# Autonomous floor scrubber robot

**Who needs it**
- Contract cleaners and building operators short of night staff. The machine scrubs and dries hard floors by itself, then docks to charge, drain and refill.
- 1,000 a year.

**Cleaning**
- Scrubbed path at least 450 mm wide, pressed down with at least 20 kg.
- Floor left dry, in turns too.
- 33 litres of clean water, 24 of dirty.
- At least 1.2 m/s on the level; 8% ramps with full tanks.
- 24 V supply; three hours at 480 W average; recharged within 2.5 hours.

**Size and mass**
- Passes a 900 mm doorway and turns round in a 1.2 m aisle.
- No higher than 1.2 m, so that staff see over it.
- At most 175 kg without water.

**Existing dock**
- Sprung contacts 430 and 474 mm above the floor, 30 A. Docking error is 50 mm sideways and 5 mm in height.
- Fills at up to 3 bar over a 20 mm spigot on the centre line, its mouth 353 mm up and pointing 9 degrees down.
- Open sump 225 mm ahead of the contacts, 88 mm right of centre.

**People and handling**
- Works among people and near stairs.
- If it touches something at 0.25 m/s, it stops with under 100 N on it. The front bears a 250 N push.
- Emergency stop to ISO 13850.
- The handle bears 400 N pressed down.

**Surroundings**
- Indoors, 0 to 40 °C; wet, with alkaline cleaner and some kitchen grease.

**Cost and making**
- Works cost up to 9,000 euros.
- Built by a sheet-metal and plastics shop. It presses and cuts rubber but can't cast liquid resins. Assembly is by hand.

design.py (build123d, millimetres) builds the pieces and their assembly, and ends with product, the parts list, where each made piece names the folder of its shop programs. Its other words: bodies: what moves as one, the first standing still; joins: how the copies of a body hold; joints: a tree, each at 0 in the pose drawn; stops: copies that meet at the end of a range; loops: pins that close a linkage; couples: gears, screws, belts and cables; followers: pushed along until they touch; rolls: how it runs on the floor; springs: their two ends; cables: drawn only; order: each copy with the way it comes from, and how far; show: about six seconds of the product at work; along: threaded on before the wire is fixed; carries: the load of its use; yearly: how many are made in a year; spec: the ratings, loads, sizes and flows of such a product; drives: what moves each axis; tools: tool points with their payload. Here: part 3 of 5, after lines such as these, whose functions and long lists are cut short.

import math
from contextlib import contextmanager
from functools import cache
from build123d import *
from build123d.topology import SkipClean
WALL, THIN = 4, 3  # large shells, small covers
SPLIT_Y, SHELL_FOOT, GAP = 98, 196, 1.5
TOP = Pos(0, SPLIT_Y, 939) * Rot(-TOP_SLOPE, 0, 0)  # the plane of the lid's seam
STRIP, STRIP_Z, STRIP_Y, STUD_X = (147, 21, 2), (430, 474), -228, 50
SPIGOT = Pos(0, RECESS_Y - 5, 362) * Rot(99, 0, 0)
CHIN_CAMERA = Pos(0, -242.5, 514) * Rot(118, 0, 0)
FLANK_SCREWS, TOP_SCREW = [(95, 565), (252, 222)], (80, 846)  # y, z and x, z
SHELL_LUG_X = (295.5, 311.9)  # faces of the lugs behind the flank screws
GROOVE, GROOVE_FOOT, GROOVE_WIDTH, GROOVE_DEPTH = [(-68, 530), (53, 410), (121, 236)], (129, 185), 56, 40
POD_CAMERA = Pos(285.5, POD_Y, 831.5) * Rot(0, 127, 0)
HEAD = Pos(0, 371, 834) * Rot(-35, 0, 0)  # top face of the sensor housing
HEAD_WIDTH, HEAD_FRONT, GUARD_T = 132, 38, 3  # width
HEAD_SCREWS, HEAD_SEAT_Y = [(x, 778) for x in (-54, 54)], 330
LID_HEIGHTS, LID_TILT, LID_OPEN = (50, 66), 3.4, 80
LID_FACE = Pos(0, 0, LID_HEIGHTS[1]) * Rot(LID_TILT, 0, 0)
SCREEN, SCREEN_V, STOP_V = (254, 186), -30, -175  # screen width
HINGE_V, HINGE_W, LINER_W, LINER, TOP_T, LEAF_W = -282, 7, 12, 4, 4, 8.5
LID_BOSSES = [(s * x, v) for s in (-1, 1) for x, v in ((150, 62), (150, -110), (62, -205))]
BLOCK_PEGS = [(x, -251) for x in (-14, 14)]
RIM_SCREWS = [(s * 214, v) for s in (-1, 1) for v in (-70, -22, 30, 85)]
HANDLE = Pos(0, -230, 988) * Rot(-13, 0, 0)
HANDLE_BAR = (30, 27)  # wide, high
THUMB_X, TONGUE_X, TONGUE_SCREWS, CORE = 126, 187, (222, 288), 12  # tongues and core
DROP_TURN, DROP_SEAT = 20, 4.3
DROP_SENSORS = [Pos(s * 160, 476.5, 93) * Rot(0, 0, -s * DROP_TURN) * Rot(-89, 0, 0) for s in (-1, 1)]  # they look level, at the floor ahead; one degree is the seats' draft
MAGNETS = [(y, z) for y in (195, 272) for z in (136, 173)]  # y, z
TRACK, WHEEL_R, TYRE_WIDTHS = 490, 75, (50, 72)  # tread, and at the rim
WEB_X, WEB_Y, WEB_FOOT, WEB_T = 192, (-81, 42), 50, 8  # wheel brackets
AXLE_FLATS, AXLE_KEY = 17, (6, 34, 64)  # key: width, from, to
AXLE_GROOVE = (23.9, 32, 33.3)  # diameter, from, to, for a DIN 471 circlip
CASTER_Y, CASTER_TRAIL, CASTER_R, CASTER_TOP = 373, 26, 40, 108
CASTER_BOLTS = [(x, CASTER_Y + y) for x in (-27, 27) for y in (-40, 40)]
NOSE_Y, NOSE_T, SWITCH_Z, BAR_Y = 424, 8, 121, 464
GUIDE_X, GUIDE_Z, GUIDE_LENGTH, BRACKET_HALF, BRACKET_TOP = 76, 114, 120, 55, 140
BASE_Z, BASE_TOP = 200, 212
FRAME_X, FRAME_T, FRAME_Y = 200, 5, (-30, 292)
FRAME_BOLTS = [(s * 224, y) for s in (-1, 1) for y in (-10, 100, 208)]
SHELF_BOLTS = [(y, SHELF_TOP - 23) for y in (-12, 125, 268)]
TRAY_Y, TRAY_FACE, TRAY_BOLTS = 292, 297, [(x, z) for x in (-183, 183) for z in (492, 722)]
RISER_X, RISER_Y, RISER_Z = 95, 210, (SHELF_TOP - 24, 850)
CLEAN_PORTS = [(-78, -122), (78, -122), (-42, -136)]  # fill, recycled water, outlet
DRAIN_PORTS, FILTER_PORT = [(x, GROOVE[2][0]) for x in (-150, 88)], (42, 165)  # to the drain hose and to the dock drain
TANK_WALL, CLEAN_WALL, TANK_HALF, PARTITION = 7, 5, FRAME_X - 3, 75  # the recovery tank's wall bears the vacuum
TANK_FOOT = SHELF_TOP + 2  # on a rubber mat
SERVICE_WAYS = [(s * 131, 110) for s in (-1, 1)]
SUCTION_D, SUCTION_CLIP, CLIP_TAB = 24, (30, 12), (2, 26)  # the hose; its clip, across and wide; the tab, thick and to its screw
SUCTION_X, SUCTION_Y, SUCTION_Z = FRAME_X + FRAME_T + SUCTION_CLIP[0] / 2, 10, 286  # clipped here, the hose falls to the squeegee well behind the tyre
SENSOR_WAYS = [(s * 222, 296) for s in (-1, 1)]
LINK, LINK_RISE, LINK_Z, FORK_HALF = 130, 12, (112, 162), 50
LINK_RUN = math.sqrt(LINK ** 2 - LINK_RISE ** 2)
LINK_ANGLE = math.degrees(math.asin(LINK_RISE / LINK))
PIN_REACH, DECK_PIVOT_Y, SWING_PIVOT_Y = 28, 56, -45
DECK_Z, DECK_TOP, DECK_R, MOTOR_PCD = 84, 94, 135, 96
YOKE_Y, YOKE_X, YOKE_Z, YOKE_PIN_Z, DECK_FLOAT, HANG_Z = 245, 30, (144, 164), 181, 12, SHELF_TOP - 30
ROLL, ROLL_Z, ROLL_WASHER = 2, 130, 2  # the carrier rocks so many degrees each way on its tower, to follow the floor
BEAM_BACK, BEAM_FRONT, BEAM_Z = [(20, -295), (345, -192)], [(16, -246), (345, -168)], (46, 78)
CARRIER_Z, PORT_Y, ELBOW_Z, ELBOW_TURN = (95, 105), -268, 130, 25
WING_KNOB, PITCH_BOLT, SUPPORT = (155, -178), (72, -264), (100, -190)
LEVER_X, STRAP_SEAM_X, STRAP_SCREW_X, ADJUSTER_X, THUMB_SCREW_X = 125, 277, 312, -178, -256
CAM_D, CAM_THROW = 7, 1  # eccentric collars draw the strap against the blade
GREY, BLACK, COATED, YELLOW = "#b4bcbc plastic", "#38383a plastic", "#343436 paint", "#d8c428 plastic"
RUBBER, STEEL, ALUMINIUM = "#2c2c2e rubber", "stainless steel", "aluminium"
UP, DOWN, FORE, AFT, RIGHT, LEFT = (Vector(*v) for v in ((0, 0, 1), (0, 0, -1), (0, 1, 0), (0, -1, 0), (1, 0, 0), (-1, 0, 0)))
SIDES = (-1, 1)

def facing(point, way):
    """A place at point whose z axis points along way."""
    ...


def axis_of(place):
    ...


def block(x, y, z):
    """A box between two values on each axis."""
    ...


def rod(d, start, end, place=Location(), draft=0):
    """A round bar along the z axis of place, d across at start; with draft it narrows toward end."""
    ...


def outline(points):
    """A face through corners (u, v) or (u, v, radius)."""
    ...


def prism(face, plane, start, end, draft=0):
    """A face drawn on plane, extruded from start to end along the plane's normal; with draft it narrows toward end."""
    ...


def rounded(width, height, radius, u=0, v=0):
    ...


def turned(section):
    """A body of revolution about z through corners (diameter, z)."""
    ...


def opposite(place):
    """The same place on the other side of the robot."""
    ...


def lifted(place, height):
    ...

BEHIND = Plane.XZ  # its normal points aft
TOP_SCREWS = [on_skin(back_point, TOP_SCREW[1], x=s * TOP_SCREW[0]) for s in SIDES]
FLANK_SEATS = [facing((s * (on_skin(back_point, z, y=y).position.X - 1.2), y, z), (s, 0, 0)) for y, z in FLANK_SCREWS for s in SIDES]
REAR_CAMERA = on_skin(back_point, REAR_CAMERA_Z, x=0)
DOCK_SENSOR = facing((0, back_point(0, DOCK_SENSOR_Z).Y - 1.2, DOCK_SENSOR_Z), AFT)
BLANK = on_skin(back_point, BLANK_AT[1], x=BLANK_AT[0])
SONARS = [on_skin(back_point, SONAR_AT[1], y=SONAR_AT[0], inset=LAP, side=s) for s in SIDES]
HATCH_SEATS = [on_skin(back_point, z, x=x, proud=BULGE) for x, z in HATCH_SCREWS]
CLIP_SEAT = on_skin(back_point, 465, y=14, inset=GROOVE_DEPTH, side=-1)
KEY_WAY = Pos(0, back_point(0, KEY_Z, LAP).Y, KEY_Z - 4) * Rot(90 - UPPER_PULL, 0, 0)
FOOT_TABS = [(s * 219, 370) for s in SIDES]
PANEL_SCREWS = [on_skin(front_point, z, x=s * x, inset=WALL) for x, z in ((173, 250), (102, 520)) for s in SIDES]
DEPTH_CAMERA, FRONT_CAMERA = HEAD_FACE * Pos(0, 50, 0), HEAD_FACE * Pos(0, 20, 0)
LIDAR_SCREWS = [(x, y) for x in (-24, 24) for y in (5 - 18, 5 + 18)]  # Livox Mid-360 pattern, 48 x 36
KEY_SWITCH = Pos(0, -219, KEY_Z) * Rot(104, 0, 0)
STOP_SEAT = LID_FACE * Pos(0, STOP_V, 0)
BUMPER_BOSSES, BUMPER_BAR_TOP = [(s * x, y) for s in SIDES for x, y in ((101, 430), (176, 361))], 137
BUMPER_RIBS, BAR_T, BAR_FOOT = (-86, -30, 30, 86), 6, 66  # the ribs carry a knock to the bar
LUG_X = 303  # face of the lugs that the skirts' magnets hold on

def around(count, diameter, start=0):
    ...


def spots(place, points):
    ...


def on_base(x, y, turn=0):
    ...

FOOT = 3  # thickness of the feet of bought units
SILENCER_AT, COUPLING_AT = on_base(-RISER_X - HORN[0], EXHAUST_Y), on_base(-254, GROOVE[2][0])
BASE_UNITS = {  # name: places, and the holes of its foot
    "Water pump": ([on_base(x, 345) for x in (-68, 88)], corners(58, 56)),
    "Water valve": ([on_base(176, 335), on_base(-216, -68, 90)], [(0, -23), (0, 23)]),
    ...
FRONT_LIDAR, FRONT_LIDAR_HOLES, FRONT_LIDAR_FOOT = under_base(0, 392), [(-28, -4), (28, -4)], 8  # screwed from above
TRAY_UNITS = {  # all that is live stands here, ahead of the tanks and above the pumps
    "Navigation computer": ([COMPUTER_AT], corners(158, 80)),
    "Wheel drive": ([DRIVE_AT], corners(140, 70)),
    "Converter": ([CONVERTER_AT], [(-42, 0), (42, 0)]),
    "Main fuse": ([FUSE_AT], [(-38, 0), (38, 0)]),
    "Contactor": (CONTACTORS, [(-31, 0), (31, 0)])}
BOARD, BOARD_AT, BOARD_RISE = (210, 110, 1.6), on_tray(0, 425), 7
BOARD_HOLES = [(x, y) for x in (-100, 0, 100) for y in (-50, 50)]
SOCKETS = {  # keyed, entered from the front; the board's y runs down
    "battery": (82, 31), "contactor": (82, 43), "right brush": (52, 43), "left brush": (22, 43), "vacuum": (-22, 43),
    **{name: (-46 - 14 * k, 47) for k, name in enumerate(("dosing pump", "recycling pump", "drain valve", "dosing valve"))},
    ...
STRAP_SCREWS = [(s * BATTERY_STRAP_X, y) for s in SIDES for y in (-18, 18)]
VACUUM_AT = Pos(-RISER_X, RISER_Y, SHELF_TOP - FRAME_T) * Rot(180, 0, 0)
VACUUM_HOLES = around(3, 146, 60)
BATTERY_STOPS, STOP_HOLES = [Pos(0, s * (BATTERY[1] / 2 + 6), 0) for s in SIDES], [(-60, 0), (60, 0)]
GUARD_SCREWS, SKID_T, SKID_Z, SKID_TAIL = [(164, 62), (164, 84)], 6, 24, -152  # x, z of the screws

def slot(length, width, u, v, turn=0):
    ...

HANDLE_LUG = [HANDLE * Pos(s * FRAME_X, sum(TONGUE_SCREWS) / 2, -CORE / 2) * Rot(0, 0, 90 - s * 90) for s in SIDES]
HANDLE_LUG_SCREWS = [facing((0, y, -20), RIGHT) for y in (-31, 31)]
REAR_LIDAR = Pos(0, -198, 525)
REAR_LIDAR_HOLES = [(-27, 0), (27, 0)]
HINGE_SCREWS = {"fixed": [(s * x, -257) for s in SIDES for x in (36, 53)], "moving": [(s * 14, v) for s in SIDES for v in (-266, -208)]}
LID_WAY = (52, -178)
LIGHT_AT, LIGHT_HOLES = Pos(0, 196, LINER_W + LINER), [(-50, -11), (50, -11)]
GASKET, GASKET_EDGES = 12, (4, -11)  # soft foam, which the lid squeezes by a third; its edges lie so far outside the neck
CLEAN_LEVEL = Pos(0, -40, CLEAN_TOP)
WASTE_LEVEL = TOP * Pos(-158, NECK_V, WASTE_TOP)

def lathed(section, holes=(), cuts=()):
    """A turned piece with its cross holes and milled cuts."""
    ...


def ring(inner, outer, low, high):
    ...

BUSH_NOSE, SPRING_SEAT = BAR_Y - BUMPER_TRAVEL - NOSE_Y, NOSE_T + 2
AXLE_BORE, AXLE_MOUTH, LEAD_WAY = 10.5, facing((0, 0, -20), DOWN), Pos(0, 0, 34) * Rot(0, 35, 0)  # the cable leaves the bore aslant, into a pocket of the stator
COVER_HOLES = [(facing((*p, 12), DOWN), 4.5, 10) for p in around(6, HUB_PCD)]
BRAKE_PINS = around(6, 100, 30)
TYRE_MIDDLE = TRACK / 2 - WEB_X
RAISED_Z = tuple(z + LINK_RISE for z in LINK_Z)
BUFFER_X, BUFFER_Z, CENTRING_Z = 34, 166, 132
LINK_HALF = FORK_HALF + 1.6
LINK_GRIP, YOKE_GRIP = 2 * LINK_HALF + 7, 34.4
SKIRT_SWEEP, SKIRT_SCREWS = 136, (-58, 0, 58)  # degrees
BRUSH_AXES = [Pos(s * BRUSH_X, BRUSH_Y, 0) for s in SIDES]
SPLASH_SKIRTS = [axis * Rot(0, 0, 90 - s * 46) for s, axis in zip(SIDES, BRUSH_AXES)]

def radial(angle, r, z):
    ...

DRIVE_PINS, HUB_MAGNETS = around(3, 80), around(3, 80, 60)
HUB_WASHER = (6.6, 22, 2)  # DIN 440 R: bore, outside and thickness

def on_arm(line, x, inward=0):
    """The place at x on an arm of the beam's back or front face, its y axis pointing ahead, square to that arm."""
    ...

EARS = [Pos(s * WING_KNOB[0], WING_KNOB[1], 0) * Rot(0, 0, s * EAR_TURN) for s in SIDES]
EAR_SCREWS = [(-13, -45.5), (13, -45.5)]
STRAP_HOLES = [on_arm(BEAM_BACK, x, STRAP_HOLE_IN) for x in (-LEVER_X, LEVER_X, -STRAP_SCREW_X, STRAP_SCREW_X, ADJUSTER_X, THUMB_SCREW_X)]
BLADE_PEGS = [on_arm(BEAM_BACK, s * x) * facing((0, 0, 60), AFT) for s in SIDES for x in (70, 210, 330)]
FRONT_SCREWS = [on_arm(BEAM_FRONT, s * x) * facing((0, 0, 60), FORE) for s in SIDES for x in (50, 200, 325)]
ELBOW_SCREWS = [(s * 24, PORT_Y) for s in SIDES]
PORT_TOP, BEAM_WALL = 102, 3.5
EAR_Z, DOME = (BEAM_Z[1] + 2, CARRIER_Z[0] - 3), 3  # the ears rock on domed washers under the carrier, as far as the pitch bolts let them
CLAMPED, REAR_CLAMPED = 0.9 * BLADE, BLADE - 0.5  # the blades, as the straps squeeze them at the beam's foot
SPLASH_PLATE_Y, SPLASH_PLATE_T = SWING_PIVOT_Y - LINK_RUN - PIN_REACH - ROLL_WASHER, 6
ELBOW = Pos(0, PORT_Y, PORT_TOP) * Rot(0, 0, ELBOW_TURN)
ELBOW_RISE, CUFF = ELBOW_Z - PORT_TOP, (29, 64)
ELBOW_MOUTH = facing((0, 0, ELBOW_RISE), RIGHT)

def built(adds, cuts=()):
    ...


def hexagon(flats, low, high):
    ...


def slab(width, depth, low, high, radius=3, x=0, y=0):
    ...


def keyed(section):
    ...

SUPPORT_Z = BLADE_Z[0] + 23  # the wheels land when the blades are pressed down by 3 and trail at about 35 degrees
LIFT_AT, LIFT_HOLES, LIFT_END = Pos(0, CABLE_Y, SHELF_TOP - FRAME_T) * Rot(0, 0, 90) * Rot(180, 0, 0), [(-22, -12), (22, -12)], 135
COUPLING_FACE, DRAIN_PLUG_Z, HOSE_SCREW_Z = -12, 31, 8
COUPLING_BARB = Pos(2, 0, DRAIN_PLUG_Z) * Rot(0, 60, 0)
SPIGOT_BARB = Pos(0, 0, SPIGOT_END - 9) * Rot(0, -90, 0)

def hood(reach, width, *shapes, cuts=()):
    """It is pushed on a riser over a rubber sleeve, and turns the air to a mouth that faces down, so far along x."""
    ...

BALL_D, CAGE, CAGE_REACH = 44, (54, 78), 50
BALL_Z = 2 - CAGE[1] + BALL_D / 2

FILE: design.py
def make_debris_basket():
    """The dirty water falls into the open basket, which lifts out with the hood and is tipped clean."""
    reach, d, rim, floor = 62, 76, -6, -96
    axis = Pos(reach, 0, 0)
    cup = axis * lathed([(0, floor), (d - 6, floor), (d, rim), (d - 4, rim), (d - 10, floor + 2), (0, floor + 2)],
                        cuts=[Rot(0, 0, 15 * k) * block((14, d), (-0.75, 0.75), (floor, rim - 12)) for k in range(24)])
    return hood(reach, 44, cup, rod(32, -20, 0, axis), block((20, reach - d / 2 + 1.5), (-6, 6), (-10, 0)))


def tank_fitting(hole, barb, length):
    """Spin welded; z = 0 on the tank's face."""
    return lathed([(barb - 4, length), (barb - 1, length), (barb, length - 3), (barb, 4), (hole + 8, 3), (hole + 8, 0), (hole - 0.1, 0), (hole - 0.1, -TANK_WALL), (barb - 4, -TANK_WALL)])


def porthole(body, flange, length, proud):
    """A round sensor with a bezel and a sunk lens; z = 0 under the bezel."""
    return lathed([(0, proud - 1), (0.55 * flange, proud - 1), (0.66 * flange, proud), (flange - 2, proud), (flange, 0), (body, 0), (body, -length), (0, -length)])


def make_lidar():
    body = slab(62, 62, 0, 39, 5, 0, 5)
    grooves = [block((s * 27, s * 32), (-21, 31), (z, z + 3.2)) for s in SIDES for z in (7, 14, 21, 28)]
    dome = Pos(0, 10, 45) * Solid.make_sphere(19, angle1=0)
    return built([body, rod(38, 39, 45, Pos(0, 10, 0)), dome], grooves + [rod(3, 0, 7, Pos(*p)) for p in LIDAR_SCREWS])


def make_rear_lidar():
    return built([slab(66, 16, 0, FOOT, 6), turned([(0, 0), (40, 0), (40, 15), (35, 16), (34, 36), (0, 37)])], [rod(4.5, 0, FOOT, Pos(*p)) for p in REAR_LIDAR_HOLES])


def make_screen():
    return built([slab(*SCREEN, 0, 2, 8), slab(SCREEN[0] - 20, SCREEN[1] - 22, -16, 0, 6)])


def make_status_light():
    return built([slab(116, 22, 0, FOOT, 4, 0, -6), slab(128, 10, 0, 30, 4)], [rod(4.5, 0, FOOT, Pos(*p)) for p in LIGHT_HOLES])


HINGE_AXIS = facing((0, HINGE_V, HINGE_W), RIGHT)


def make_hinge_base():
    leaves = [block((s * 26, s * 61), (HINGE_V, -250), (TOP_T, LEAF_W)) for s in SIDES] + [rod(10, s * 26, s * 61, HINGE_AXIS) for s in SIDES]
    bridge = Pos(0, HINGE_V, HINGE_W) * (block((-35, 35), (0, 8), (-8.8, 0)) - block((-26, 26), (0, 8), (-5.3, 0)))
    return built([*leaves, bridge, rod(6, -26, 26, HINGE_AXIS)], [rod(5.5, 0, LEAF_W, Pos(*p)) for p in HINGE_SCREWS["fixed"]])


def make_hinge_leaf():
    """Its heel meets the bridge of the base when the lid is open."""
    heel = Pos(0, HINGE_V, HINGE_W) * Rot(-LID_OPEN, 0, 0) * block((-25.8, 25.8), (-3, 0), (-8.6, 0))
    holes = [rod(d, 0, 14, Pos(*p)) for d, places in ((5, HINGE_SCREWS["moving"]), (12, BLOCK_PEGS)) for p in places]
    return built([block((-25.8, 25.8), (HINGE_V, -198), (5, LINER_W)), rod(10, -25.8, 25.8, HINGE_AXIS), heel], [rod(6.04, -26, 26, HINGE_AXIS), *holes])


def grommet(bore, groove, flange, panel, lip, back=True):
    """It lies in a panel from z = 0 to its thickness, with a lip below and, with back, one above."""
    above = [(flange, panel), (flange, panel + lip), (bore, panel + lip)] if back else [(bore, panel)]
    return lathed([(bore, -lip), (flange, -lip), (flange, 0), (groove, 0), (groove, panel), *above])


def make_key_switch():
    return built([turned([(0, 7), (24, 7), (27, 5), (27, 0), (19, 0), (19, -26), (0, -26)]), block((-1.5, 1.5), (-10, 10), (6, 15))])


def make_thumb_control():
    top = -HANDLE_BAR[1] / 2
    return built([slab(42, 36, top - 32, top, 9), rod(27, 20, 38, facing((0, 0, top - 17), RIGHT))],
                 [shape for x in (-12, 12) for shape in (rod(4.5, top, top - 3, Pos(x, 0, 0)), rod(8, top - 3, top - 40, Pos(x, 0, 0)))])


def make_wing_knob():
    return built([rod(8, -25, 0), turned([(0, 0), (17, 0), (20, 9), (0, 9)]), slab(50, 13, 8, 20, 6)])


def make_round_knob():
    grips = [rod(6, 36, 50, Pos(*p)) for p in around(10, 35)]
    return built(turned([(6, 28), (20, 28), (22, 37), (32, 38), (32, 46), (28, 48), (0, 48), (0, 42), (6, 42)]), grips)


def make_knob_stem():
    return built([rod(5, -11, 0), rod(6, 0, 42), hexagon(9, 0, 3)])


def make_cam_lever():
    side = outline([(-17, 0), (17, 0), (16, 8, 3), (-14, 14.5, 1), (-16, 12, 1), (-12, 9)])
    return built([prism(side, BEHIND, -7, 7), *cam_shank()])


def cam_shank():
    return [rod(CAM_D, -1.9, 0, Pos(CAM_THROW - 0.05, 0, 0)), rod(5, -11, 0)]


def make_cam_screw():
    return built([turned([(0, 3), (8, 3), (12, 1), (12, 0), (0, 0)]), *cam_shank()], [hexagon(3, 0.8, 3)])


def ribbed(path, core, crest, bore, start, end, pitch):
    """A corrugated hose along a path, ribbed from start to end."""
    at = lambda run: facing(path.position_at(run / path.length), path.tangent_at(run / path.length))
    tube = lambda d: Solid.sweep(Face(Wire.make_circle(d / 2, Plane(at(0)))), path)
    return built([tube(core), *(rod(crest, -pitch / 4, pitch / 4, at(start + pitch * k)) for k in range(int((end - start) / pitch)))], [tube(bore)])


@cache
def suction_path():
    mouth = ELBOW * ELBOW_MOUTH
    with BuildLine() as path:
        cuff = Line(lifted(mouth, CUFF[0] + 6).position, lifted(mouth, CUFF[1] + 2).position)
        rise = TangentArc(cuff @ 1, (170, -194, 139), tangent=cuff % 1)
        TangentArc(rise @ 1, HOSE_END, tangent=rise % 1)
    return Wire(path.edges())


HOSE_END = (226, -141, 155)  # from here to the riser the same hose runs as a smooth one


def make_suction_hose():
    path = suction_path()
    return built([ribbed(path, SUCTION_D, 28, 21, 36, path.length, 7), ELBOW * ELBOW_MOUTH * ring(23, 30.4, CUFF[0] + 6, CUFF[1] + 1)])


def make_suction_clip():
    """About the middle of its loop; the tab lies on the frame, toward -x."""
    (d, width), (t, reach), along = SUCTION_CLIP, CLIP_TAB, facing((0, 0, 0), FORE)
    tab = block((-d / 2, t - d / 2), (-width / 2, width / 2), (0, reach + width / 2))
    return built([rod(d, -width / 2, width / 2, along), tab], [rod(SUCTION_D, -width, width, along), rod(5.3, -d, 0, facing((0, 0, reach), RIGHT))])


@cache
def drain_path():
    line = Edge.make_three_point_arc(*GROOVE)
    return Edge.make_three_point_arc(*((x, (line @ t).X, (line @ t).Y) for x, t in ((-294, 0.97), (-291, 0.5), (-254, 0.015))))


def drain_end(back=0):
    path = drain_path()
    return facing(path @ 1, path @ 1 - path @ (1 - 46 / path.length)) * Pos(0, 0, -back)


HOSE_BLOCK = (-52, -22)  # the block at its foot, from the coupling's middle


def make_drain_hose():
    path = drain_path()
    plug, screw = (COUPLING_AT * facing((0, 0, z), RIGHT) for z in (DRAIN_PLUG_Z, HOSE_SCREW_Z))
    foot = [COUPLING_AT * prism(rounded(42, 60, 7, 0, 19), Plane.YZ, *HOSE_BLOCK), COUPLING_AT * prism(slot(45, 32, 0, 24, 90), Plane.YZ, HOSE_BLOCK[1], COUPLING_FACE), rod(26, COUPLING_FACE, 2, plug)]
    rise = facing(path @ 0, path % 0)
    return built([ribbed(Wire([path.trim(0, 0.92)]), 33, 36.5, 29, 20, path.length - 48, 8), drain_end() * ring(31, 36.3, -46, 0), *foot],
                 [rod(20, HOSE_BLOCK[0] + 4, 2, plug), rod(14, -2, 18, rise), rod(5.5, HOSE_BLOCK[0], COUPLING_FACE, screw)])


CLIP_ALONG = 0.72
CLIP_RING = facing(drain_path() @ CLIP_ALONG, drain_path() % CLIP_ALONG)


def make_hose_clip():
    mouth = Plane(CLIP_RING.position, x_dir=axis_of(CLIP_RING), z_dir=axis_of(CLIP_SEAT) - axis_of(CLIP_RING) * axis_of(CLIP_SEAT).dot(axis_of(CLIP_RING)))
    foot = CLIP_SEAT * turned([(0, 9), (9, 9), (9, 0.1), (6.25, 0.1), (6.25, -THIN - 0.2), (7.2, -THIN - 0.2), (4.5, -THIN - 4), (0, -THIN - 4)])
    return built([rod(39.4, -5, 5, CLIP_RING), foot], [rod(36.2, -20, 20, CLIP_RING), mouth * block((-9, 9), (-16, 16), (0, 30)), CLIP_SEAT * block((-1.5, 1.5), (-6, 6), (-9, 2))])


def threaded_body(d, length, *head):
    """A head (diameter, z) on a threaded barrel that points to -z."""
    return lathed([(0, head[0][1]), *head, (head[-1][0], 0), (d, 0), (d, -length), (0, -length)])


def make_swing_buffer():
    return threaded_body(5, 6, (13, BUFFER_LENGTH), (16, BUFFER_LENGTH - 3))


BUFFER_LENGTH = 37.8


def make_bumper_switch():
    """M12 x 1; z = 0 on the back of the nose plate."""
    return built([rod(12, -34, NOSE_T + 4), hexagon(17, NOSE_T, NOSE_T + 4)], [rod(6.1, -28, NOSE_T + 4)])


def make_nozzle():
    return built([rod(8, -10, 0), hexagon(13, 0, 6), rod(8, 6, 24)], [rod(5, -10, 24)])


def make_thumb_screw():
    return threaded_body(5, 11, (12, 9), (16, 7))


FLOAT_DEPTH = 114


def make_level_sensor():
    return lathed([(0, 10), (14, 10), (14, 4), (24, 4), (24, 2), (15, 2), (15, -10), (8, -10), (8, 11 - FLOAT_DEPTH), (18, 9 - FLOAT_DEPTH), (18, -9 - FLOAT_DEPTH), (0, -11 - FLOAT_DEPTH)])


def make_depth_camera():
    return slab(90, 25, -22, 0, 11)


def make_drop_sensor():
    return built([slab(72, 32, -2.5, 0, 9), slab(56, 20, -15, -2, 6)])


def make_cap_tether():
    return built([rod(39.5, 0, 5), block((-4, 4), (-24, -19), (0, 5))], [rod(36.25, 0, 5)])


def make_stop_button():
    return lathed([(0, 21.5), (34, 21), (37, 19), (37, 13), (32, 11), (32, 0), (22, 0), (22, -22), (21, -22), (21, -46), (0, -46)])


def make_rear_camera():
    """A hood shades the upper half of its lens."""
    hood = turned([(24, 3), (30, 3), (28, 9), (25, 9)]) & Rot(24, 0, 0) * block((-20, 20), (-20, 20), (-10, 3))
    return built([porthole(23.9, 31, 20, 4), hood])


SOCKET_MOUTH, SOCKET_GRIP = 22, 5  # its nut bears on the hollow side of the wall


def make_charging_socket():
    """Its contacts lie deep in the mouth, out of a finger's reach."""
    return lathed([(SOCKET_MOUTH, 1.5), (36, 1.5), (36, 0), (30, 0), (30, -18), (26, -18), (26, -26), (0, -26), (0, -9), (SOCKET_MOUTH, -9)], cuts=[rod(5, -9, -22, Pos(x, 0, 0)) for x in (-5, 5)])


def make_blanking_cap():
    return lathed([(0, 4), (39, 4), (43, 1.5), (43, 0), (36.4, 0), (36.4, 1.5), (SOCKET_MOUTH + 0.7, 1.5), (SOCKET_MOUTH + 0.7, -4), (SOCKET_MOUTH - 2, -6), (0, -6)])


def make_axle_key():
    width, start, end = AXLE_KEY
    return built(prism(rounded(width + 0.03, end - start - 0.1, width / 2 - 0.02, 0, (start + end) / 2), Plane.YZ, -15, -9))


def make_axle_circlip():
    d, start, _ = AXLE_GROOVE
    return built(ring(d, 31, start, start + 1.2), [block((0, 20), (-1.5, 1.5), (start, start + 2))])


def make_brake_magnet():
    """Keyed, between the circlip and the stator. Its springs clamp the disc between the armature and its own flange, so that no thrust leaves it."""
    section = [(25.04, 33.3), (61, 33.3), (61, 22.6), (92, 22.6), (92, 24.6), (66, 24.6), (66, 27.8), (94, 27.8), (94, 43.5), (44, 43.5), (44, 45), (25.04, 45)]
    return built(keyed(section), [block((0, 20), (-6, 6), (39, 46))])


def make_brake_disc():
    """It floats on the cover's pins."""
    return built(ring(67, 108, 24.7, 27.7), [rod(4.1, 24, 28, Pos(*p)) for p in BRAKE_PINS])


def make_dome_nut():
    return built([hexagon(13, 0, 6.4), turned([(0, 6.4), (12.3, 6.4), (12.3, 10), (10.6, 13), (6, 15.3), (0, 16)])], [rod(8, 0, 11)])


# ================================================================ assembly, in the order of the work
# Screws without a lock nut in wheels, deck, lifts and bumper go in with thread locker, for which there is no join
COPIES, BODIES, JOINS, ORDER = {}, {"frame": []}, [], []
HERE = Location()
benches = [ORDER]


def vector(v):
    return [round(c, 4) + 0.0 for c in Vector(v)]


def place_copy(name, place, body):
    COPIES.setdefault(name, []).append(place)
    copy = f"{name}-{len(COPIES[name])}"
    BODIES.setdefault(body, []).append(copy)
    return copy


def step(copies, way, travel):
    benches[-1].append({"put": copies, **({"path": [vector(move) for move in way]} if isinstance(way, list) else {"from": vector(way), "travel": travel} if way else {})})


def put(name, place=HERE, way=None, travel=300, body="frame", **joins):
    """Puts one copy, which comes from way; joins name what it is welded, glued or pressed to."""
    copy = place_copy(name, place, body)
    JOINS.extend([copy, other, kind] for kind, others in joins.items() for other in ([others] if isinstance(others, str) else others))
    step([copy], way, travel)
    return copy


def fit(name, places, body="frame", travel=40, sign=1, **joins):
    """Puts screws, nuts or bushes, each along its own axis; those that come the same way share a step."""
    steps = {}
    for place in places:
        copy = place_copy(name, place, body)
        steps.setdefault(tuple(vector(axis_of(place) * sign)), []).append(copy)
        JOINS.extend([copy, other, kind] for kind, other in joins.items())
    for way, copies in steps.items():
        step(copies, Vector(way), travel)
    return [copy for copies in steps.values() for copy in copies]


def put_unit(parts, way, travel=300):
    """Puts the parts (name, place, body) of one bought unit together."""
    copies = [place_copy(*part) for part in parts]
    step(copies, way, travel)
    return copies


@contextmanager
def bench(name, way, travel=300):
    """What is put inside is built aside, then fitted as one."""
    benches.append([])
    yield
    steps = benches.pop()
    benches[-1].append({"group": name, "steps": steps})
    step(["@" + name], way, travel)


def put_footed(name, units, screw, way=None):
    places, holes = units[name]
    for place in places:
        put(name, place, way or axis_of(place), 150)
        fit(screw, [lifted(spot, FOOT) for spot in spots(place, holes)])


def pin_in(name, place, grip, clip, body, way=None):
    put(name, place, way or -axis_of(place), grip + 12, body)
    put(clip, lifted(place, grip), -Plane(place).x_dir, 20, body)


def link_with_bushes(body, place, way, travel):
    with bench(body, way, travel):
        link = put("Lift link", place, body=body)
        fit("Link bush", [place * facing((s * LINK_HALF, y, 0), (-s, 0, 0)) for s in SIDES for y in (0, LINK)], body, 12, press=link)


def link_pins(y, heights, body):
    for z in heights:
        pin_in("Link pin", facing((-LINK_GRIP / 2, y, z), RIGHT), LINK_GRIP, "Clip 8", body)


def link_place(y, z, turn):
    return Pos(0, y, z) * Rot(0, 0, turn) * Rot(LINK_ANGLE, 0, 0)


HANDS = dict(zip(SIDES, ("left", "right")))
HANGER = Pos(0, DECK_PIVOT_Y - PIN_REACH, 0)
FORK = Pos(0, SWING_PIVOT_Y + PIN_REACH, 0) * Rot(0, 0, 180)
DECK_PIN_Y, CARRIER_PIN_Y = DECK_PIVOT_Y + LINK_RUN, SWING_PIVOT_Y - LINK_RUN
WHEELS = {s: Rot(0, 0, 90 - 90 * s) * Pos(WEB_X, 0, WHEEL_R) * Rot(0, 90, 0) for s in SIDES}
ROLL_AXIS, ROLL_GRIP = facing((0, SPLASH_PLATE_Y, ROLL_Z), FORE), 8.1
RISER_MOUTHS = [Pos(s * RISER_X, RISER_Y, RISER_Z[1]) * Rot(0, 0, turn) for s, turn in zip(SIDES, (-75, 195))]
BALL_AT = RISER_MOUTHS[0] * Pos(CAGE_REACH, 0, BALL_Z)
GUIDES = [facing((s * GUIDE_X, NOSE_Y, GUIDE_Z), FORE) for s in SIDES]
LUGS = [Pos(s * x, y, z) * Rot(0, 0, 90 - 90 * s) for x, (y, z) in zip(SHELL_LUG_X, FLANK_SCREWS) for s in SIDES]

def build_chassis():
    """MIG welded in a jig."""
    base = put("Base plate")
    put("Swing pin", HERE, DOWN, weld=base)
    put("Deck hanger", HANGER, DOWN, weld=base)
    put("Drain pipe", HERE, DOWN, weld=base)
    for s in SIDES:
        put(f"{HANDS[s].title()} wheel bracket", Pos(s * WEB_X, 0, WHEEL_R), DOWN, weld=base)
        put("Skirt lug", Pos(s * (LUG_X - 2.5), 234, 0), RIGHT * s, weld=base)
    bracket = put("Caster bracket", HERE, DOWN, weld=base)
    nose = put("Nose plate", HERE, FORE, weld=bracket)
    for s in SIDES:
        put("Guide lug", Pos(0, BAR_Y - GUIDE_LENGTH + NOSE_T / 2, 0) * Rot(0, 0, 90 - 90 * s), RIGHT * s, weld=bracket)
    for lug in LUGS[2:]:
        put("Shell lug", lug, UP, weld=base)
    fit("Guide bush", GUIDES, press=nose)
    fit("Cable bush 20", [Pos(*p, BASE_Z) for p in SENSOR_WAYS], sign=-1, press=base)
    fit("Cable bush 34", [facing((*p, BASE_TOP), DOWN) for p in SERVICE_WAYS], sign=-1, press=base)
    caster = Pos(0, CASTER_Y, 0)
    put_unit([("Caster plate", caster, "frame"), ("Caster fork", caster, "caster"), ("Caster wheel", facing((-CASTER_TRAIL, CASTER_Y, CASTER_R), FORE), "caster wheel")], DOWN)
    fit("Screw M8x20", [facing((*p, CASTER_TOP - 4), DOWN) for p in CASTER_BOLTS], travel=25)
    for p in CASTER_BOLTS:
        put("Lock nut M8", Pos(*p, CASTER_TOP + 5), [UP * 32, FORE * 150])
    switch = facing((0, NOSE_Y, SWITCH_Z), FORE)
    put_unit([("Bumper switch", switch, "frame"), ("Switch plunger", switch, "switch plunger")], FORE, 80)
    fit("Bumper spring", [lifted(guide, SPRING_SEAT) for guide in GUIDES])
    put("Bumper bar", HERE, FORE, 200, "bumper")
    fit("Guide screw", [facing((s * GUIDE_X, BAR_Y - GUIDE_LENGTH, GUIDE_Z), AFT) for s in SIDES], "bumper", GUIDE_LENGTH + 15)


def build_wheel(s):
    """Both bearings are sealed on both sides, and the cover's joint has flange sealant"""
    at, body, out = WHEELS[s], f"{HANDS[s]} wheel", RIGHT * s
    with bench(body, out):
        axle = put("Axle", at)
        with bench(body + " cover", out):
            cover = put("Hub cover", at, body=body)
            put("Lip seal", lifted(at, 14), -out, 30, body, press=cover)
            fit("Brake pin", [at * Pos(*p, 17.7) for p in BRAKE_PINS], body, 20, press=cover)
            inner, outer = put_unit([("Inboard bearing inner", lifted(at, 20), "frame"), ("Inboard bearing outer", lifted(at, 20), body)], out, 40)
            JOINS.extend([[inner, axle, "press"], [outer, cover, "press"]])
        put("Axle circlip", at, out, 80)
        put("Axle key", at, -Plane(at).x_dir, 80, press=axle)
        put_unit([("Brake magnet", at, "frame"), ("Brake disc", at, body)], out)
        put("Wheel stator", at, out, press=axle)
        put("Encoder head", at, out, glue=axle)
        put("Cable seal", at * AXLE_MOUTH, -out, 30, press=axle)
        with bench(body + " hub", out):  # a fixture guides it on against the magnets' pull; its bearing is a slip fit on the axle
            hub = put("Wheel hub", at, body=body)
            put("Tyre", lifted(at, TYRE_MIDDLE), out, body=body, glue=hub)
            _, outer = put_unit([("Outboard bearing inner", lifted(at, 79), "frame"), ("Outboard bearing outer", lifted(at, 79), body)], -out, 100)
            JOINS.append([outer, hub, "press"])
            put("Encoder ring", at, -out, 100, body, glue=hub)
            put("Wheel rotor", at, -out, 100, body, glue=hub)
        fit("Screw M4x16", [at * lifted(place, -1) for place, *_ in COVER_HOLES], body)
    put("Axle nut", lifted(at, -WEB_T - 10), -out, 40)
    put(f"{HANDS[s].title()} wheel guard", HERE, [AFT * 10, DOWN * 150])
    fit("Screw M6x16", [facing((s * x, WEB_Y[0] - SKID_T, z), AFT) for x, z in GUARD_SCREWS])


def build_deck():
    with bench("deck", DOWN):
        deck = put("Deck plate", body="deck")
        put("Deck tower", Pos(0, DECK_PIN_Y + PIN_REACH, 0) * Rot(0, 0, 180), UP, body="deck", weld=deck)
        for level, z in zip(("lower", "upper"), LINK_Z):
            link_with_bushes(f"deck {level} link", link_place(DECK_PIVOT_Y, z, 0), AFT, 250)
        link_pins(DECK_PIN_Y, RAISED_Z, "deck")
        for s, axis, skirt in zip(SIDES, BRUSH_AXES, SPLASH_SKIRTS):
            body = f"{HANDS[s]} brush"
            put_unit([("Brush motor", axis, "deck"), ("Brush shaft", axis, body)], UP)
            fit("Screw M6x16", [axis * Pos(*p, DECK_TOP + 8) for p in around(4, MOTOR_PCD, 45)], "deck")
            with bench(body + " hub", DOWN):
                hub = put("Brush hub", axis, body=body)
                fit("Drive pin", [axis * Pos(*p, 58) for p in DRIVE_PINS], body, sign=-1, press=hub)
                fit("Hub magnet", [axis * Pos(*p, 66) for p in HUB_MAGNETS], body, sign=-1, glue=hub)
            put("Wide washer M6", axis * facing((0, 0, 62), DOWN), DOWN, 30, body)
            fit("Button screw M6x12", [axis * facing((0, 0, 62 - HUB_WASHER[2]), DOWN)], body)
            put("Splash skirt", skirt, Plane(skirt).x_dir, 150, "deck")
            fit("Button screw M4x10", [skirt * radial(a, DECK_R + 3, DECK_Z + 4) for a in SKIRT_SCREWS], "deck", 20)
        fit("Nozzle", [Pos(*p, DECK_TOP) for p in SERVICE_WAYS], "deck")
        fit("Deck spring", [Pos(s * YOKE_X, YOKE_Y, DECK_TOP) for s in SIDES], "deck")
        put("Yoke", Pos(0, YOKE_Y, 0), UP, body="yoke")
        fit("Yoke screw", [Pos(s * YOKE_X, YOKE_Y, YOKE_Z[1]) for s in SIDES], "deck", 100)
    link_pins(DECK_PIVOT_Y, LINK_Z, "frame")


def build_squeegee_lift():
    fit("Swing buffer", [HANGER * facing((s * BUFFER_X, 0, BUFFER_Z), AFT) for s in SIDES], travel=20)
    seats = [facing((s * BUFFER_X, 0, CENTRING_Z), AFT) for s in SIDES]
    fit("Screw M5x6", [HANGER * seat for seat in seats], travel=20)
    with bench("swing", DOWN):
        fork = put("Swing fork", FORK, body="swing")
        sleeve = put("Swing sleeve", HERE, FORE, body="swing", weld=fork)
        fit("Swing bush", [Pos(0, 0, 186), facing((0, 0, 100), DOWN)], "swing", press=sleeve)
        fit("Screw M5x6", [FORK * seat for seat in seats], "swing", 20)
    put("Thrust washer M8", facing((0, 0, 98.3), DOWN), DOWN, 30)
    fit("Button screw M8x16", [facing((0, 0, 95.8), DOWN)])
    for s, seat in zip(SIDES, seats):
        put("Centring spring", HANGER * seat, RIGHT * s, 60)
    with bench("carrier", AFT):
        carrier = put("Carrier", body="squeegee")
        put("Splash plate", HERE, UP, body="squeegee", weld=carrier)
        put("Roll washer", ROLL_AXIS, FORE, 30, "squeegee")
        with bench("carrier tower", FORE, 100):
            tower = put("Carrier tower", Pos(0, CARRIER_PIN_Y - PIN_REACH, 0), body="squeegee tower")
            fit("Link bush", [lifted(ROLL_AXIS, ROLL_WASHER + 5)], "squeegee tower", 12, press=tower)
        fit("Roll screw", [lifted(ROLL_AXIS, ROLL_GRIP)], "squeegee")
        fit("Nut M8", [ROLL_AXIS * facing((0, 0, -SPLASH_PLATE_T), DOWN)], "squeegee")
        for s in SIDES:
            at = Pos(s * SUPPORT[0], SUPPORT[1], 0)
            with bench(f"{HANDS[s]} support", DOWN, 100):
                put_unit([("Support fork", at, "squeegee"), ("Support wheel", at * facing((0, 0, SUPPORT_Z), RIGHT), f"{HANDS[s]} support wheel")], None)
                fit("Nut M8", [lifted(at, CARRIER_Z[0] - 6.8)], "squeegee")
            fit("Lock nut M8", [lifted(at, CARRIER_Z[1])], "squeegee", 20)
            at = Pos(s * PITCH_BOLT[0], PITCH_BOLT[1], 0)
            fit("Pitch bolt", [at * facing((0, 0, BEAM_Z[1] + 7.3), DOWN)], "squeegee")
            fit("Nut M8", [lifted(at, CARRIER_Z[1])], "squeegee")
            fit("Dome nut M8", [lifted(at, CARRIER_Z[1] + 6.8)], "squeegee")
        for level, z in zip(("lower", "upper"), LINK_Z):
            link_with_bushes(f"squeegee {level} link", link_place(SWING_PIVOT_Y, z, 180), FORE, 250)
        link_pins(CARRIER_PIN_Y, RAISED_Z, "squeegee tower")
    link_pins(SWING_PIVOT_Y, LINK_Z, "swing")


def build_squeegee():
    on = dict(body="squeegee")
    with bench("squeegee", DOWN):
        beam = put("Squeegee beam", **on)
        fit("Blade peg", [lifted(place, -5.7) for place in BLADE_PEGS], travel=20, press=beam, **on)
        put("Rear blade", HERE, AFT, **on)
        put("Rear strap", HERE, [UP * 3, AFT * 150], **on)
        for s in SIDES:
            put("Strap end", on_arm(BEAM_BACK, s * STRAP_SCREW_X), [UP * 3, AFT * 150], **on)
        put("Front blade", HERE, FORE, **on)
        put("Front strap", HERE, FORE, **on)
        for place in FRONT_SCREWS:
            put("Lock nut M4", place * Rot(180, 0, 0) * Pos(0, 0, BEAM_WALL + 0.35), DOWN, 50, **on)
        fit("Button screw M4x16", [lifted(place, CLAMPED + 2) for place in FRONT_SCREWS], travel=24, **on)
        for ear in EARS:
            put("Domed washer", lifted(ear, EAR_Z[1]), UP, 30, glue=put("Squeegee ear", ear, UP, **on), **on)
            fit("Screw M6x16", [spot * facing((0, 0, BEAM_Z[1] - 4), DOWN) for spot in spots(ear, EAR_SCREWS)], travel=60, **on)
        seats = [lifted(place, BEAM_Z[1] + 2) for place in STRAP_HOLES]
        fit("Cam lever", [seats[0], seats[1] * Rot(0, 0, 180)], **on)
        fit("Cam screw", seats[2:4], **on)
        JOINS.append([*put_unit([(name, seats[4], "squeegee") for name in ("Round knob", "Knob stem")], UP, 40), "press"])
        fit("Thumb screw", [seats[5]], **on)
    fit("Wing knob", [Pos(s * WING_KNOB[0], WING_KNOB[1], CARRIER_Z[1]) for s in SIDES], **on)
    elbow = put("Suction elbow", ELBOW, UP, 60, **on)
    for x, y in ELBOW_SCREWS:
        put("Lock nut M4", Pos(x, y, PORT_TOP + 4.5), AFT, 30, **on)
    fit("Screw M4x40", [facing((*p, BEAM_Z[1] - 4), DOWN) for p in ELBOW_SCREWS], travel=70, **on)
    put("Suction hose", HERE, axis_of(ELBOW * ELBOW_MOUTH), 35, press=elbow, **on)


def build_lower_bay():
    for name in BASE_UNITS:
        if name != "Drain coupling":  # its barb reaches through the left frame
            put_footed(name, BASE_UNITS, "Screw M5x10")
    put("Front lidar", FRONT_LIDAR, FORE, 150)
    fit("Screw M5x20", [spot * facing((0, 0, BASE_Z - BASE_TOP), DOWN) for spot in spots(FRONT_LIDAR, FRONT_LIDAR_HOLES)])
    for stop in BATTERY_STOPS:
        put("Battery stop", stop, UP)
        fit("Screw M5x10", [lifted(spot, BASE_TOP + 5) for spot in spots(stop, STOP_HOLES)])
    put("Battery", on_base(0, 0), UP, 400)
    put("Battery clamp", HERE, UP, 400)
    fit("Screw M5x10", [Pos(*p, BASE_TOP + 3) for p in STRAP_SCREWS])


def build_frame():
    for s, lug in zip(SIDES, LUGS):
        with bench(f"{HANDS[s]} frame", UP, 400):
            frame = put(f"{HANDS[s].title()} frame")
            put("Shell lug", lug, RIGHT * s, weld=frame)
    fit("Screw M8x16", [Pos(*p, BASE_TOP + FRAME_T) for p in FRAME_BOLTS])
    put_footed("Drain coupling", BASE_UNITS, "Screw M5x10", LEFT)
    hang = Pos(0, YOKE_Y, HANG_Z)
    with bench("shelf", UP, 700):
        shelf = put("Shelf")
        for s in SIDES:
            put("Actuator lug", hang * Pos(s * 14.5, 0, 0), DOWN, weld=shelf)
        put("Lidar bracket", HERE, AFT, weld=shelf)
        with bench("vacuum motor", DOWN):
            motor = put("Vacuum motor", VACUUM_AT)
            put("Riser sleeve", lifted(VACUUM_AT, 0.5), UP, 30, press=motor)
            put("Exhaust elbow", HERE, FORE, 40, press=[motor, "Silencer-1"])
        fit("Screw M5x10", [lifted(spot, 5) for spot in spots(VACUUM_AT, VACUUM_HOLES)])
        put_unit([("Squeegee actuator", LIFT_AT, "frame"), ("Squeegee rod", LIFT_AT, "squeegee rod")], DOWN)
        fit("Screw M5x8", [lifted(spot, FOOT) for spot in spots(LIFT_AT, LIFT_HOLES)])
        put_unit([("Deck actuator", hang, "deck actuator"), ("Deck rod", Pos(0, YOKE_Y, YOKE_PIN_Z), "deck rod")], DOWN)
        pin_in("Actuator pin", hang * facing((YOKE_GRIP / 2, 0, 0), LEFT), YOKE_GRIP, "Clip 6", "frame")
        put("Rear lidar", REAR_LIDAR, UP, 60)
        fit("Button screw M4x8", [lifted(spot, FOOT) for spot in spots(REAR_LIDAR, REAR_LIDAR_HOLES)])
    fit("Screw M5x10", [facing((s * (FRAME_X + FRAME_T), y, z), (s, 0, 0)) for s in SIDES for y, z in SHELF_BOLTS])
    pin_in("Actuator pin", facing((YOKE_GRIP / 2, YOKE_Y, YOKE_PIN_Z), LEFT), YOKE_GRIP, "Clip 6", "yoke", [RIGHT * 80, FORE * 220])


def put_level_sensor(place, tank):
    _, seal = put_unit([(name, place, "frame") for name in ("Level sensor", "Level sensor seal")], axis_of(place), 120)
    JOINS.append([seal, tank, "press"])


def build_tanks():
    below = lambda p: facing((*p, TANK_FOOT), DOWN)
    mat = put("Tank mat", HERE, UP, 700, glue="Shelf-1")
    with bench("clean tank", UP, 700):
        tank = put("Clean tank", rests=mat)
        fit("Hose fitting", [below(p) for p in CLEAN_PORTS], weld=tank)
        put_level_sensor(CLEAN_LEVEL, tank)
    with bench("recovery tank", UP, 700):
        tank = put("Recovery tank", rests=mat)
        fit("Drain fitting", [below(p) for p in DRAIN_PORTS], weld=tank)
        stub, = fit("Filter fitting", [below(FILTER_PORT)], travel=60, weld=tank)
        put_level_sensor(WASTE_LEVEL, tank)
        _, seal = put_unit([(name, Pos(*FILTER_PORT, TANK_FOOT + TANK_WALL + 12), "frame") for name in ("Recycling filter", "Filter seal")], UP, 560)
        JOINS.append([seal, stub, "press"])
        for s, name, mouth in zip(SIDES, ("Float valve", "Debris basket"), RISER_MOUTHS):
            riser = put("Riser", Pos(s * RISER_X, RISER_Y, 0), DOWN, 500, weld=tank)
            with bench(name.lower(), UP, 220):
                unit, *_ = put_unit([(name, mouth, "frame"), *([("Float ball", BALL_AT, "float ball")] if s < 0 else [])], None)
                put("Riser sleeve", lifted(mouth, -10), DOWN, 110, press=[unit, riser])
    JOINS.append(["Riser sleeve-1", "Riser-1", "press"])
    put("Riser cuff", Pos(RISER_X, RISER_Y, RISER_Z[0]), DOWN, 40, press="Riser-2")
    put("Suction clip", Pos(SUCTION_X, SUCTION_Y, SUCTION_Z), RIGHT, 60)
    fit("Screw M5x8", [facing((FRAME_X + FRAME_T + CLIP_TAB[0], SUCTION_Y, SUCTION_Z + CLIP_TAB[1]), RIGHT)])


def build_electronics():
    with bench("electronics", FORE):
        tray = put("Electronics tray")
        fit("Standoff M3", [lifted(spot, TRAY_Y - TRAY_FACE) for spot in spots(BOARD_AT, BOARD_HOLES)], sign=-1, press=tray)
        put("Control board", lifted(BOARD_AT, BOARD_RISE), FORE, 80)
        fit("Pan screw M3x6", [lifted(spot, BOARD_RISE + BOARD[2]) for spot in spots(BOARD_AT, BOARD_HOLES)])
        for name in TRAY_UNITS:
            put_footed(name, TRAY_UNITS, "Button screw M4x8")
    fit("Button screw M5x10", [facing((x, TRAY_FACE, z), FORE) for x, z in TRAY_BOLTS])


def build_shells():
    for lug in HANDLE_LUG:
        put("Handle lug", lug, UP)
        fit("Screw M5x10", [lug * lifted(place, FRAME_T) for place in HANDLE_LUG_SCREWS])
    with bench("upper shell", axis_of(KEY_WAY), 500):
        shell = put("Upper shell")
        for s, camera in zip(SIDES, (opposite(POD_CAMERA), POD_CAMERA)):
            pod = put(f"{HANDS[s].title()} pod", HERE, RIGHT * s, 80, glue=shell)
            fit("Camera", [camera], glue=pod)
        fit("Sonar", [lifted(place, 0.1) for place in SONARS], glue=shell)
        put("Filler flap", HERE, AFT, 50, glue=shell)
        put("Filler boot", HERE, FORE, 300, glue=shell)
        with bench("handle mount", AFT, 100):
            put("Handle mount", glue=shell)
            fit("Key switch", [KEY_SWITCH])
            fit("Key switch nut", [lifted(KEY_SWITCH, -THIN - 3)], sign=-1)
    with bench("handle", -Plane(HANDLE).y_dir, 400):
        lower = put("Handle bottom", HANDLE * Rot(0, 180, 0))
        put("Handle core", HANDLE, axis_of(HANDLE), 60)
        put("Handle top", HANDLE, axis_of(HANDLE), 60, weld=lower)  # ultrasonic; its energy director is not drawn
        put("Thumb control", HANDLE * Pos(THUMB_X, 0, 0), -axis_of(HANDLE), 60)
        fit("Screw M4x20", [HANDLE * facing((THUMB_X + x, 0, -HANDLE_BAR[1] / 2 - 3), DOWN) for x in (-12, 12)], travel=60)
    fit("Screw M5x20", [HANDLE * Pos(s * TONGUE_X, y, CORE / 2) for s in SIDES for y in TONGUE_SCREWS], travel=24)
    with bench("front shell", FORE, 500):
        put("Front shell")
        with bench("sensor head", FORE, 150):
            housing = put("Sensor housing")
            put("Lidar guard", HEAD, axis_of(HEAD), 60)
            put("Lidar", lifted(HEAD, GUARD_T), Plane(HEAD).y_dir, 120)
            fit("Screw M3x12", [HEAD * facing((*p, -THIN), DOWN) for p in LIDAR_SCREWS], travel=15)
            put("Depth camera", lifted(DEPTH_CAMERA, -THIN - 0.1), AFT, 100, glue=housing)
            fit("Camera", [FRONT_CAMERA], glue=housing)
        fit("Tapping screw 4.8x19", [facing((x, HEAD_SEAT_Y, z), AFT) for x, z in HEAD_SCREWS])
    fit("Button screw M5x12", [facing((*p, SHELL_FOOT - 0.45), DOWN) for p in FOOT_TABS])
    with bench("top plate", axis_of(TOP)):
        top = put("Top plate", TOP)
        fit("Clinch nut M5", [TOP * facing((*p, 0), DOWN) for p in HINGE_SCREWS["fixed"]], press=top)
        fit("Lid grommet", [TOP * Pos(*LID_WAY, 0)], press=top)
    fit("Button screw M5x16", [TOP * Pos(*p, TOP_T) for p in RIM_SCREWS])
    with bench("rear shell", [AFT * 45, UP * 52, AFT * 600]):
        shell = put("Rear shell")
        trough = put("Hose trough", HERE, RIGHT, 150, glue=shell)
        clip = put("Hose clip", HERE, axis_of(CLIP_SEAT), 60, snap=trough)
        for z in STRIP_Z:
            at = facing((0, STRIP_Y, z), AFT)
            with bench(f"strip {z}", AFT, 60):
                strip = put("Charging strip", at)
                fit("Stud M5", [at * Pos(s * STUD_X, 0, 0) * Rot(180, 0, 0) for s in SIDES], braze=strip)
            fit("Nut M5", [facing((s * STUD_X, STRIP_Y + WALL, z), FORE) for s in SIDES])
        fit("Nut M5", [facing((s * STUD_X, STRIP_Y + WALL + 4.7, z), FORE) for s, z in zip(SIDES, STRIP_Z)])  # the lead's eye lies between the two nuts
        put("Dock spigot", SPIGOT, axis_of(SPIGOT), 100)
        fit("Spigot nut", [lifted(SPIGOT, -WALL - 8)], sign=-1)
        fit("Spigot elbow", [SPIGOT], sign=-1)
        fit("Rear camera", [lifted(REAR_CAMERA, 0.1)], glue=shell)
        fit("Dock sensor", [DOCK_SENSOR], glue=shell)
        fit("Camera", [CHIN_CAMERA], glue=shell)
        inlet, = fit("Charging socket", [BLANK])
        fit("Socket nut", [lifted(BLANK, -SOCKET_GRIP - 5)], sign=-1)
        fit("Blanking cap", [BLANK], press=inlet)
    fit("Button screw M4x10", FLANK_SEATS)
    fit("Tapping screw 3.5x13", [lifted(seat, 0.05) for seat in TOP_SCREWS])
    put("Hatch", HERE, AFT, 80)
    fit("Tapping screw 2.9x9.5", HATCH_SEATS)
    with bench("drain hose", LEFT, 100):
        hose = put("Drain hose", clamp=clip)
        put("Cap tether", drain_end(44), axis_of(drain_end()), 60, press=hose)
        put("Drain cap", drain_end(10), axis_of(drain_end()), 30, press=hose)
    fit("Hose screw", [COUPLING_AT * facing((HOSE_BLOCK[0], 0, HOSE_SCREW_Z), LEFT)], travel=60)


def build_skirts():
    for s in SIDES:
        with bench(f"{HANDS[s]} skirt", RIGHT * s, 100):
            skirt = put(f"{HANDS[s].title()} skirt")
            for magnet in fit("Skirt magnet", [facing((s * LUG_X, y, z), (s, 0, 0)) for y, z in MAGNETS], sign=-1, glue=skirt):
                JOINS.append([magnet, f"Skirt lug-{SIDES.index(s) + 1}", "magnet"])
    with bench("bumper", [UP, FORE * 300]):
        bumper = put("Bumper", body="bumper")
        for place in DROP_SENSORS:
            put("Drop sensor", lifted(place, -DROP_SEAT - 0.1), DOWN, 120, "bumper", glue=bumper)
    fit("Tapping screw 3.5x16", [facing((*p, BUMPER_BAR_TOP - BAR_T), DOWN) for p in BUMPER_BOSSES], "bumper", 100)
    for s, axis in zip(SIDES, BRUSH_AXES):
        _, washer = put_unit([(name, axis, f"{HANDS[s]} brush") for name in ("Brush", "Brush ring")], DOWN, 100)
        JOINS.extend([f"Hub magnet-{3 * SIDES.index(s) + k}", washer, "magnet"] for k in (1, 2, 3))

def build_lid():
    up, on = axis_of(TOP), dict(body="lid")
    with bench("lid", up):
        liner = put("Lid liner", TOP, **on)
        fit("Clinch nut M4", [TOP * lifted(spot, -LINER) * Rot(180, 0, 0) for spot in spots(LIGHT_AT, LIGHT_HOLES)], press=liner, **on)
        fit("Lid grommet", [TOP * Pos(*LID_WAY, LINER_W)], press=liner, **on)
        grommets = fit("Peg grommet", [TOP * Pos(*p, LINER_W) for p in BLOCK_PEGS], press=liner, **on)
        put_unit([("Hinge base", TOP, "frame"), ("Hinge leaf", TOP, "lid")], -up, 50)
        fit("Button screw M5x10", [TOP * Pos(*p, LINER_W + LINER) for p in HINGE_SCREWS["moving"]], **on)
        put("Tank gasket", lifted(TOP, LINER_W - GASKET), -up, 50, glue=liner, **on)
        put("Status light", TOP * LIGHT_AT, up, 60, **on)
        fit("Button screw M4x10", [TOP * lifted(spot, FOOT) for spot in spots(LIGHT_AT, LIGHT_HOLES)], **on)
        with bench("lid top", up):
            lid = put("Lid", TOP, **on)
            fit("Insert M5", [TOP * facing((*p, LINER_W + LINER), DOWN) for p in LID_BOSSES], travel=30, press=lid, **on)
            put("Screen", TOP * LID_FACE * Pos(0, SCREEN_V, 0.1), up, 60, glue=lid, **on)
            put("Stop collar", TOP * STOP_SEAT, up, 30, **on)
            fit("Stop button", [TOP * lifted(STOP_SEAT, 1.5)], travel=70, **on)
            fit("Stop button nut", [TOP * lifted(STOP_SEAT, -THIN - 0.5 - 5)], sign=-1, travel=60, **on)
        fit("Button screw M5x10", [TOP * facing((*p, LINER_W), DOWN) for p in LID_BOSSES], **on)
    fit("Button screw M5x12", [TOP * Pos(*p, LEAF_W) for p in HINGE_SCREWS["fixed"]], travel=70)
    put("Hinge cover", TOP, up, 100, press=grommets, **on)


def close_up():
    """The leads of shells, bumper and lid are plugged in through the front, which is shut last."""
    put("Front panel", HERE, FORE, 100)
    fit("Tapping screw 3.5x13", [lifted(seat, 0.05) for seat in PANEL_SCREWS])


build_chassis()
build_deck()
build_squeegee_lift()
build_wheel(-1)
build_wheel(1)
build_squeegee()
build_lower_bay()
build_frame()
build_tanks()
build_electronics()
build_shells()
build_skirts()
build_lid()
close_up()


# ================================================================ cables and hoses
CABLES = []


def lead(d, *stations, finish=RUBBER):
    """A cable through corners, each rounded to a little over three diameters; a name among them is the body that carries the corners after it."""
    body, way = "frame", []
    for station in stations:
        if isinstance(station, str):
            body = station
        else:
            way.append((body, Vector(station)))
    points = [p for _, p in way]
    heads = [(b - a).normalized() for a, b in zip(points, points[1:])]
    wants = [0, *(3.3 * d * math.tan(math.radians(a.get_angle(b) / 2)) for a, b in zip(heads, heads[1:])), 0]
    fits = [min(1, 0.98 * (b - a).length / max(u + v, 0.01)) for a, b, u, v in zip(points, points[1:], wants, wants[1:])]
    through = [(*way[0], heads[0])]
    for k, (body, p) in enumerate(way[1:-1], 1):
        reach = max(wants[k] * min(fits[k - 1], fits[k]), 0.5)
        through += [(body, p - heads[k - 1] * reach, heads[k - 1]), (body, p + heads[k] * reach, heads[k])]
    through.append((*way[-1], heads[-1]))
    CABLES.append({"d": d, "finish": finish, "through": [[body, [round(c, 1) for c in p], vector(head)] for body, p, head in through]})


def at(place, *point):
    return (place * Pos(*point)).position


def socket(name, y=345, aside=0):
    """Out of a socket of the control board, as far forward as y."""
    p = at(BOARD_AT, *SOCKETS[name], BOARD_RISE + BOARD[2] + 5) + RIGHT * aside
    return [p, (p.X, y, p.Z)]


def flank(s, z, start=-40):
    """Forward along the outside of a frame, and in round the edge of the tray."""
    return [(s * 213, start, z), (s * 213, 303, z)]


def down_to(name, s, y, top):
    """Down outside a contactor, and across to a socket of the board."""
    plug, ahead = socket(name, y)
    return [(s * 190, y, top), (s * 190, y, plug.Z), ahead, plug]


def computer(port, top):
    """Down beside the computer, into one of the two rows of ports on its left."""
    x, y, z = -85 - 4.5 * (port // 2), 308 + 12 * (port % 2), 592 - 12 * (port // 2)
    return [(x, y, top), (x, y, z), (-70, y, z)]


def run_hoses():
    hose, (fill, back, outlet), (manual, dock) = dict(finish="#dfe4e6 rubber"), CLEAN_PORTS, DRAIN_PORTS
    barb, drain_barb, coupling = TANK_FOOT - 24, TANK_FOOT - 30, COUPLING_AT * COUPLING_BARB
    lead(14, at(SPIGOT * SPIGOT_BARB, 0, 0, 32), at(SPIGOT * SPIGOT_BARB, 0, 0, 80), (-216, -93, 345), (-216, -93, 260), **hose)
    lead(10, (-216, -43, 260), (-216, -43, 315), (-160, -112, 315), (*fill, 315), (*fill, barb), **hose)
    lead(10, (*outlet, barb), (*outlet, 355), (-13, -152, 305), (-13, -152, 282), **hose)
    lead(10, (13, -152, 282), (13, -152, 320), (184, -112, 320), (184, 230, 320), (76, 300, 320), (76, 385, 320), (76, 385, 280), **hose)
    lead(10, (100, 385, 280), (100, 385, 318), (151, 335, 318), (151, 335, 260), **hose)
    lead(10, (201, 335, 260), (201, 335, 298), (184, 262, 298), (184, 200, 255), (184, 130, 255), (*SERVICE_WAYS[1], 255), "deck", (*SERVICE_WAYS[1], DECK_TOP + 24), **hose)
    lead(10, (201, 335, 260), (201, 335, 308), (110, 280, 290), (-50, 280, 255), (-62, 135, 255), (*SERVICE_WAYS[0], 255), "deck", (*SERVICE_WAYS[0], DECK_TOP + 24), **hose)
    lead(10, (*FILTER_PORT, barb), (*FILTER_PORT, 318), (42, 300, 318), (-56, 385, 318), (-56, 385, 280), **hose)
    lead(10, (-80, 385, 280), (-80, 385, 336), (110, 378, 336), (186, 320, 336), (186, -108, 336), (*back, 336), (*back, barb), **hose)
    lead(32, (*manual, drain_barb), at(coupling, 0, 0, (manual[0] - coupling.position.X) / axis_of(coupling).X), at(coupling, 0, 0, 36))
    lead(32, (*dock, drain_barb), (*dock, BASE_TOP + 102))
    lead(SUCTION_D, "squeegee", HOSE_END, Vector(HOSE_END) + (suction_path() % 1) * 45, "frame", (SUCTION_X, -45, SUCTION_Z), (SUCTION_X, 84, SUCTION_Z),
         (RISER_X, RISER_Y, SUCTION_Z), (RISER_X, RISER_Y, RISER_Z[0] - 16))
    lead(2, "squeegee rod", at(LIFT_AT, 0, 0, LIFT_END), "squeegee upper link", at(link_place(SWING_PIVOT_Y, LINK_Z[1], 180), 0, LINK / 2, 18), finish=STEEL)
    lead(2, *(at(drain_end(44), *p) for p in ((0, -24, 2.5), (-19, -24, 8), (-19, -22, 34), (0, -20.5, 39))), finish=YELLOW)  # the cap's tether
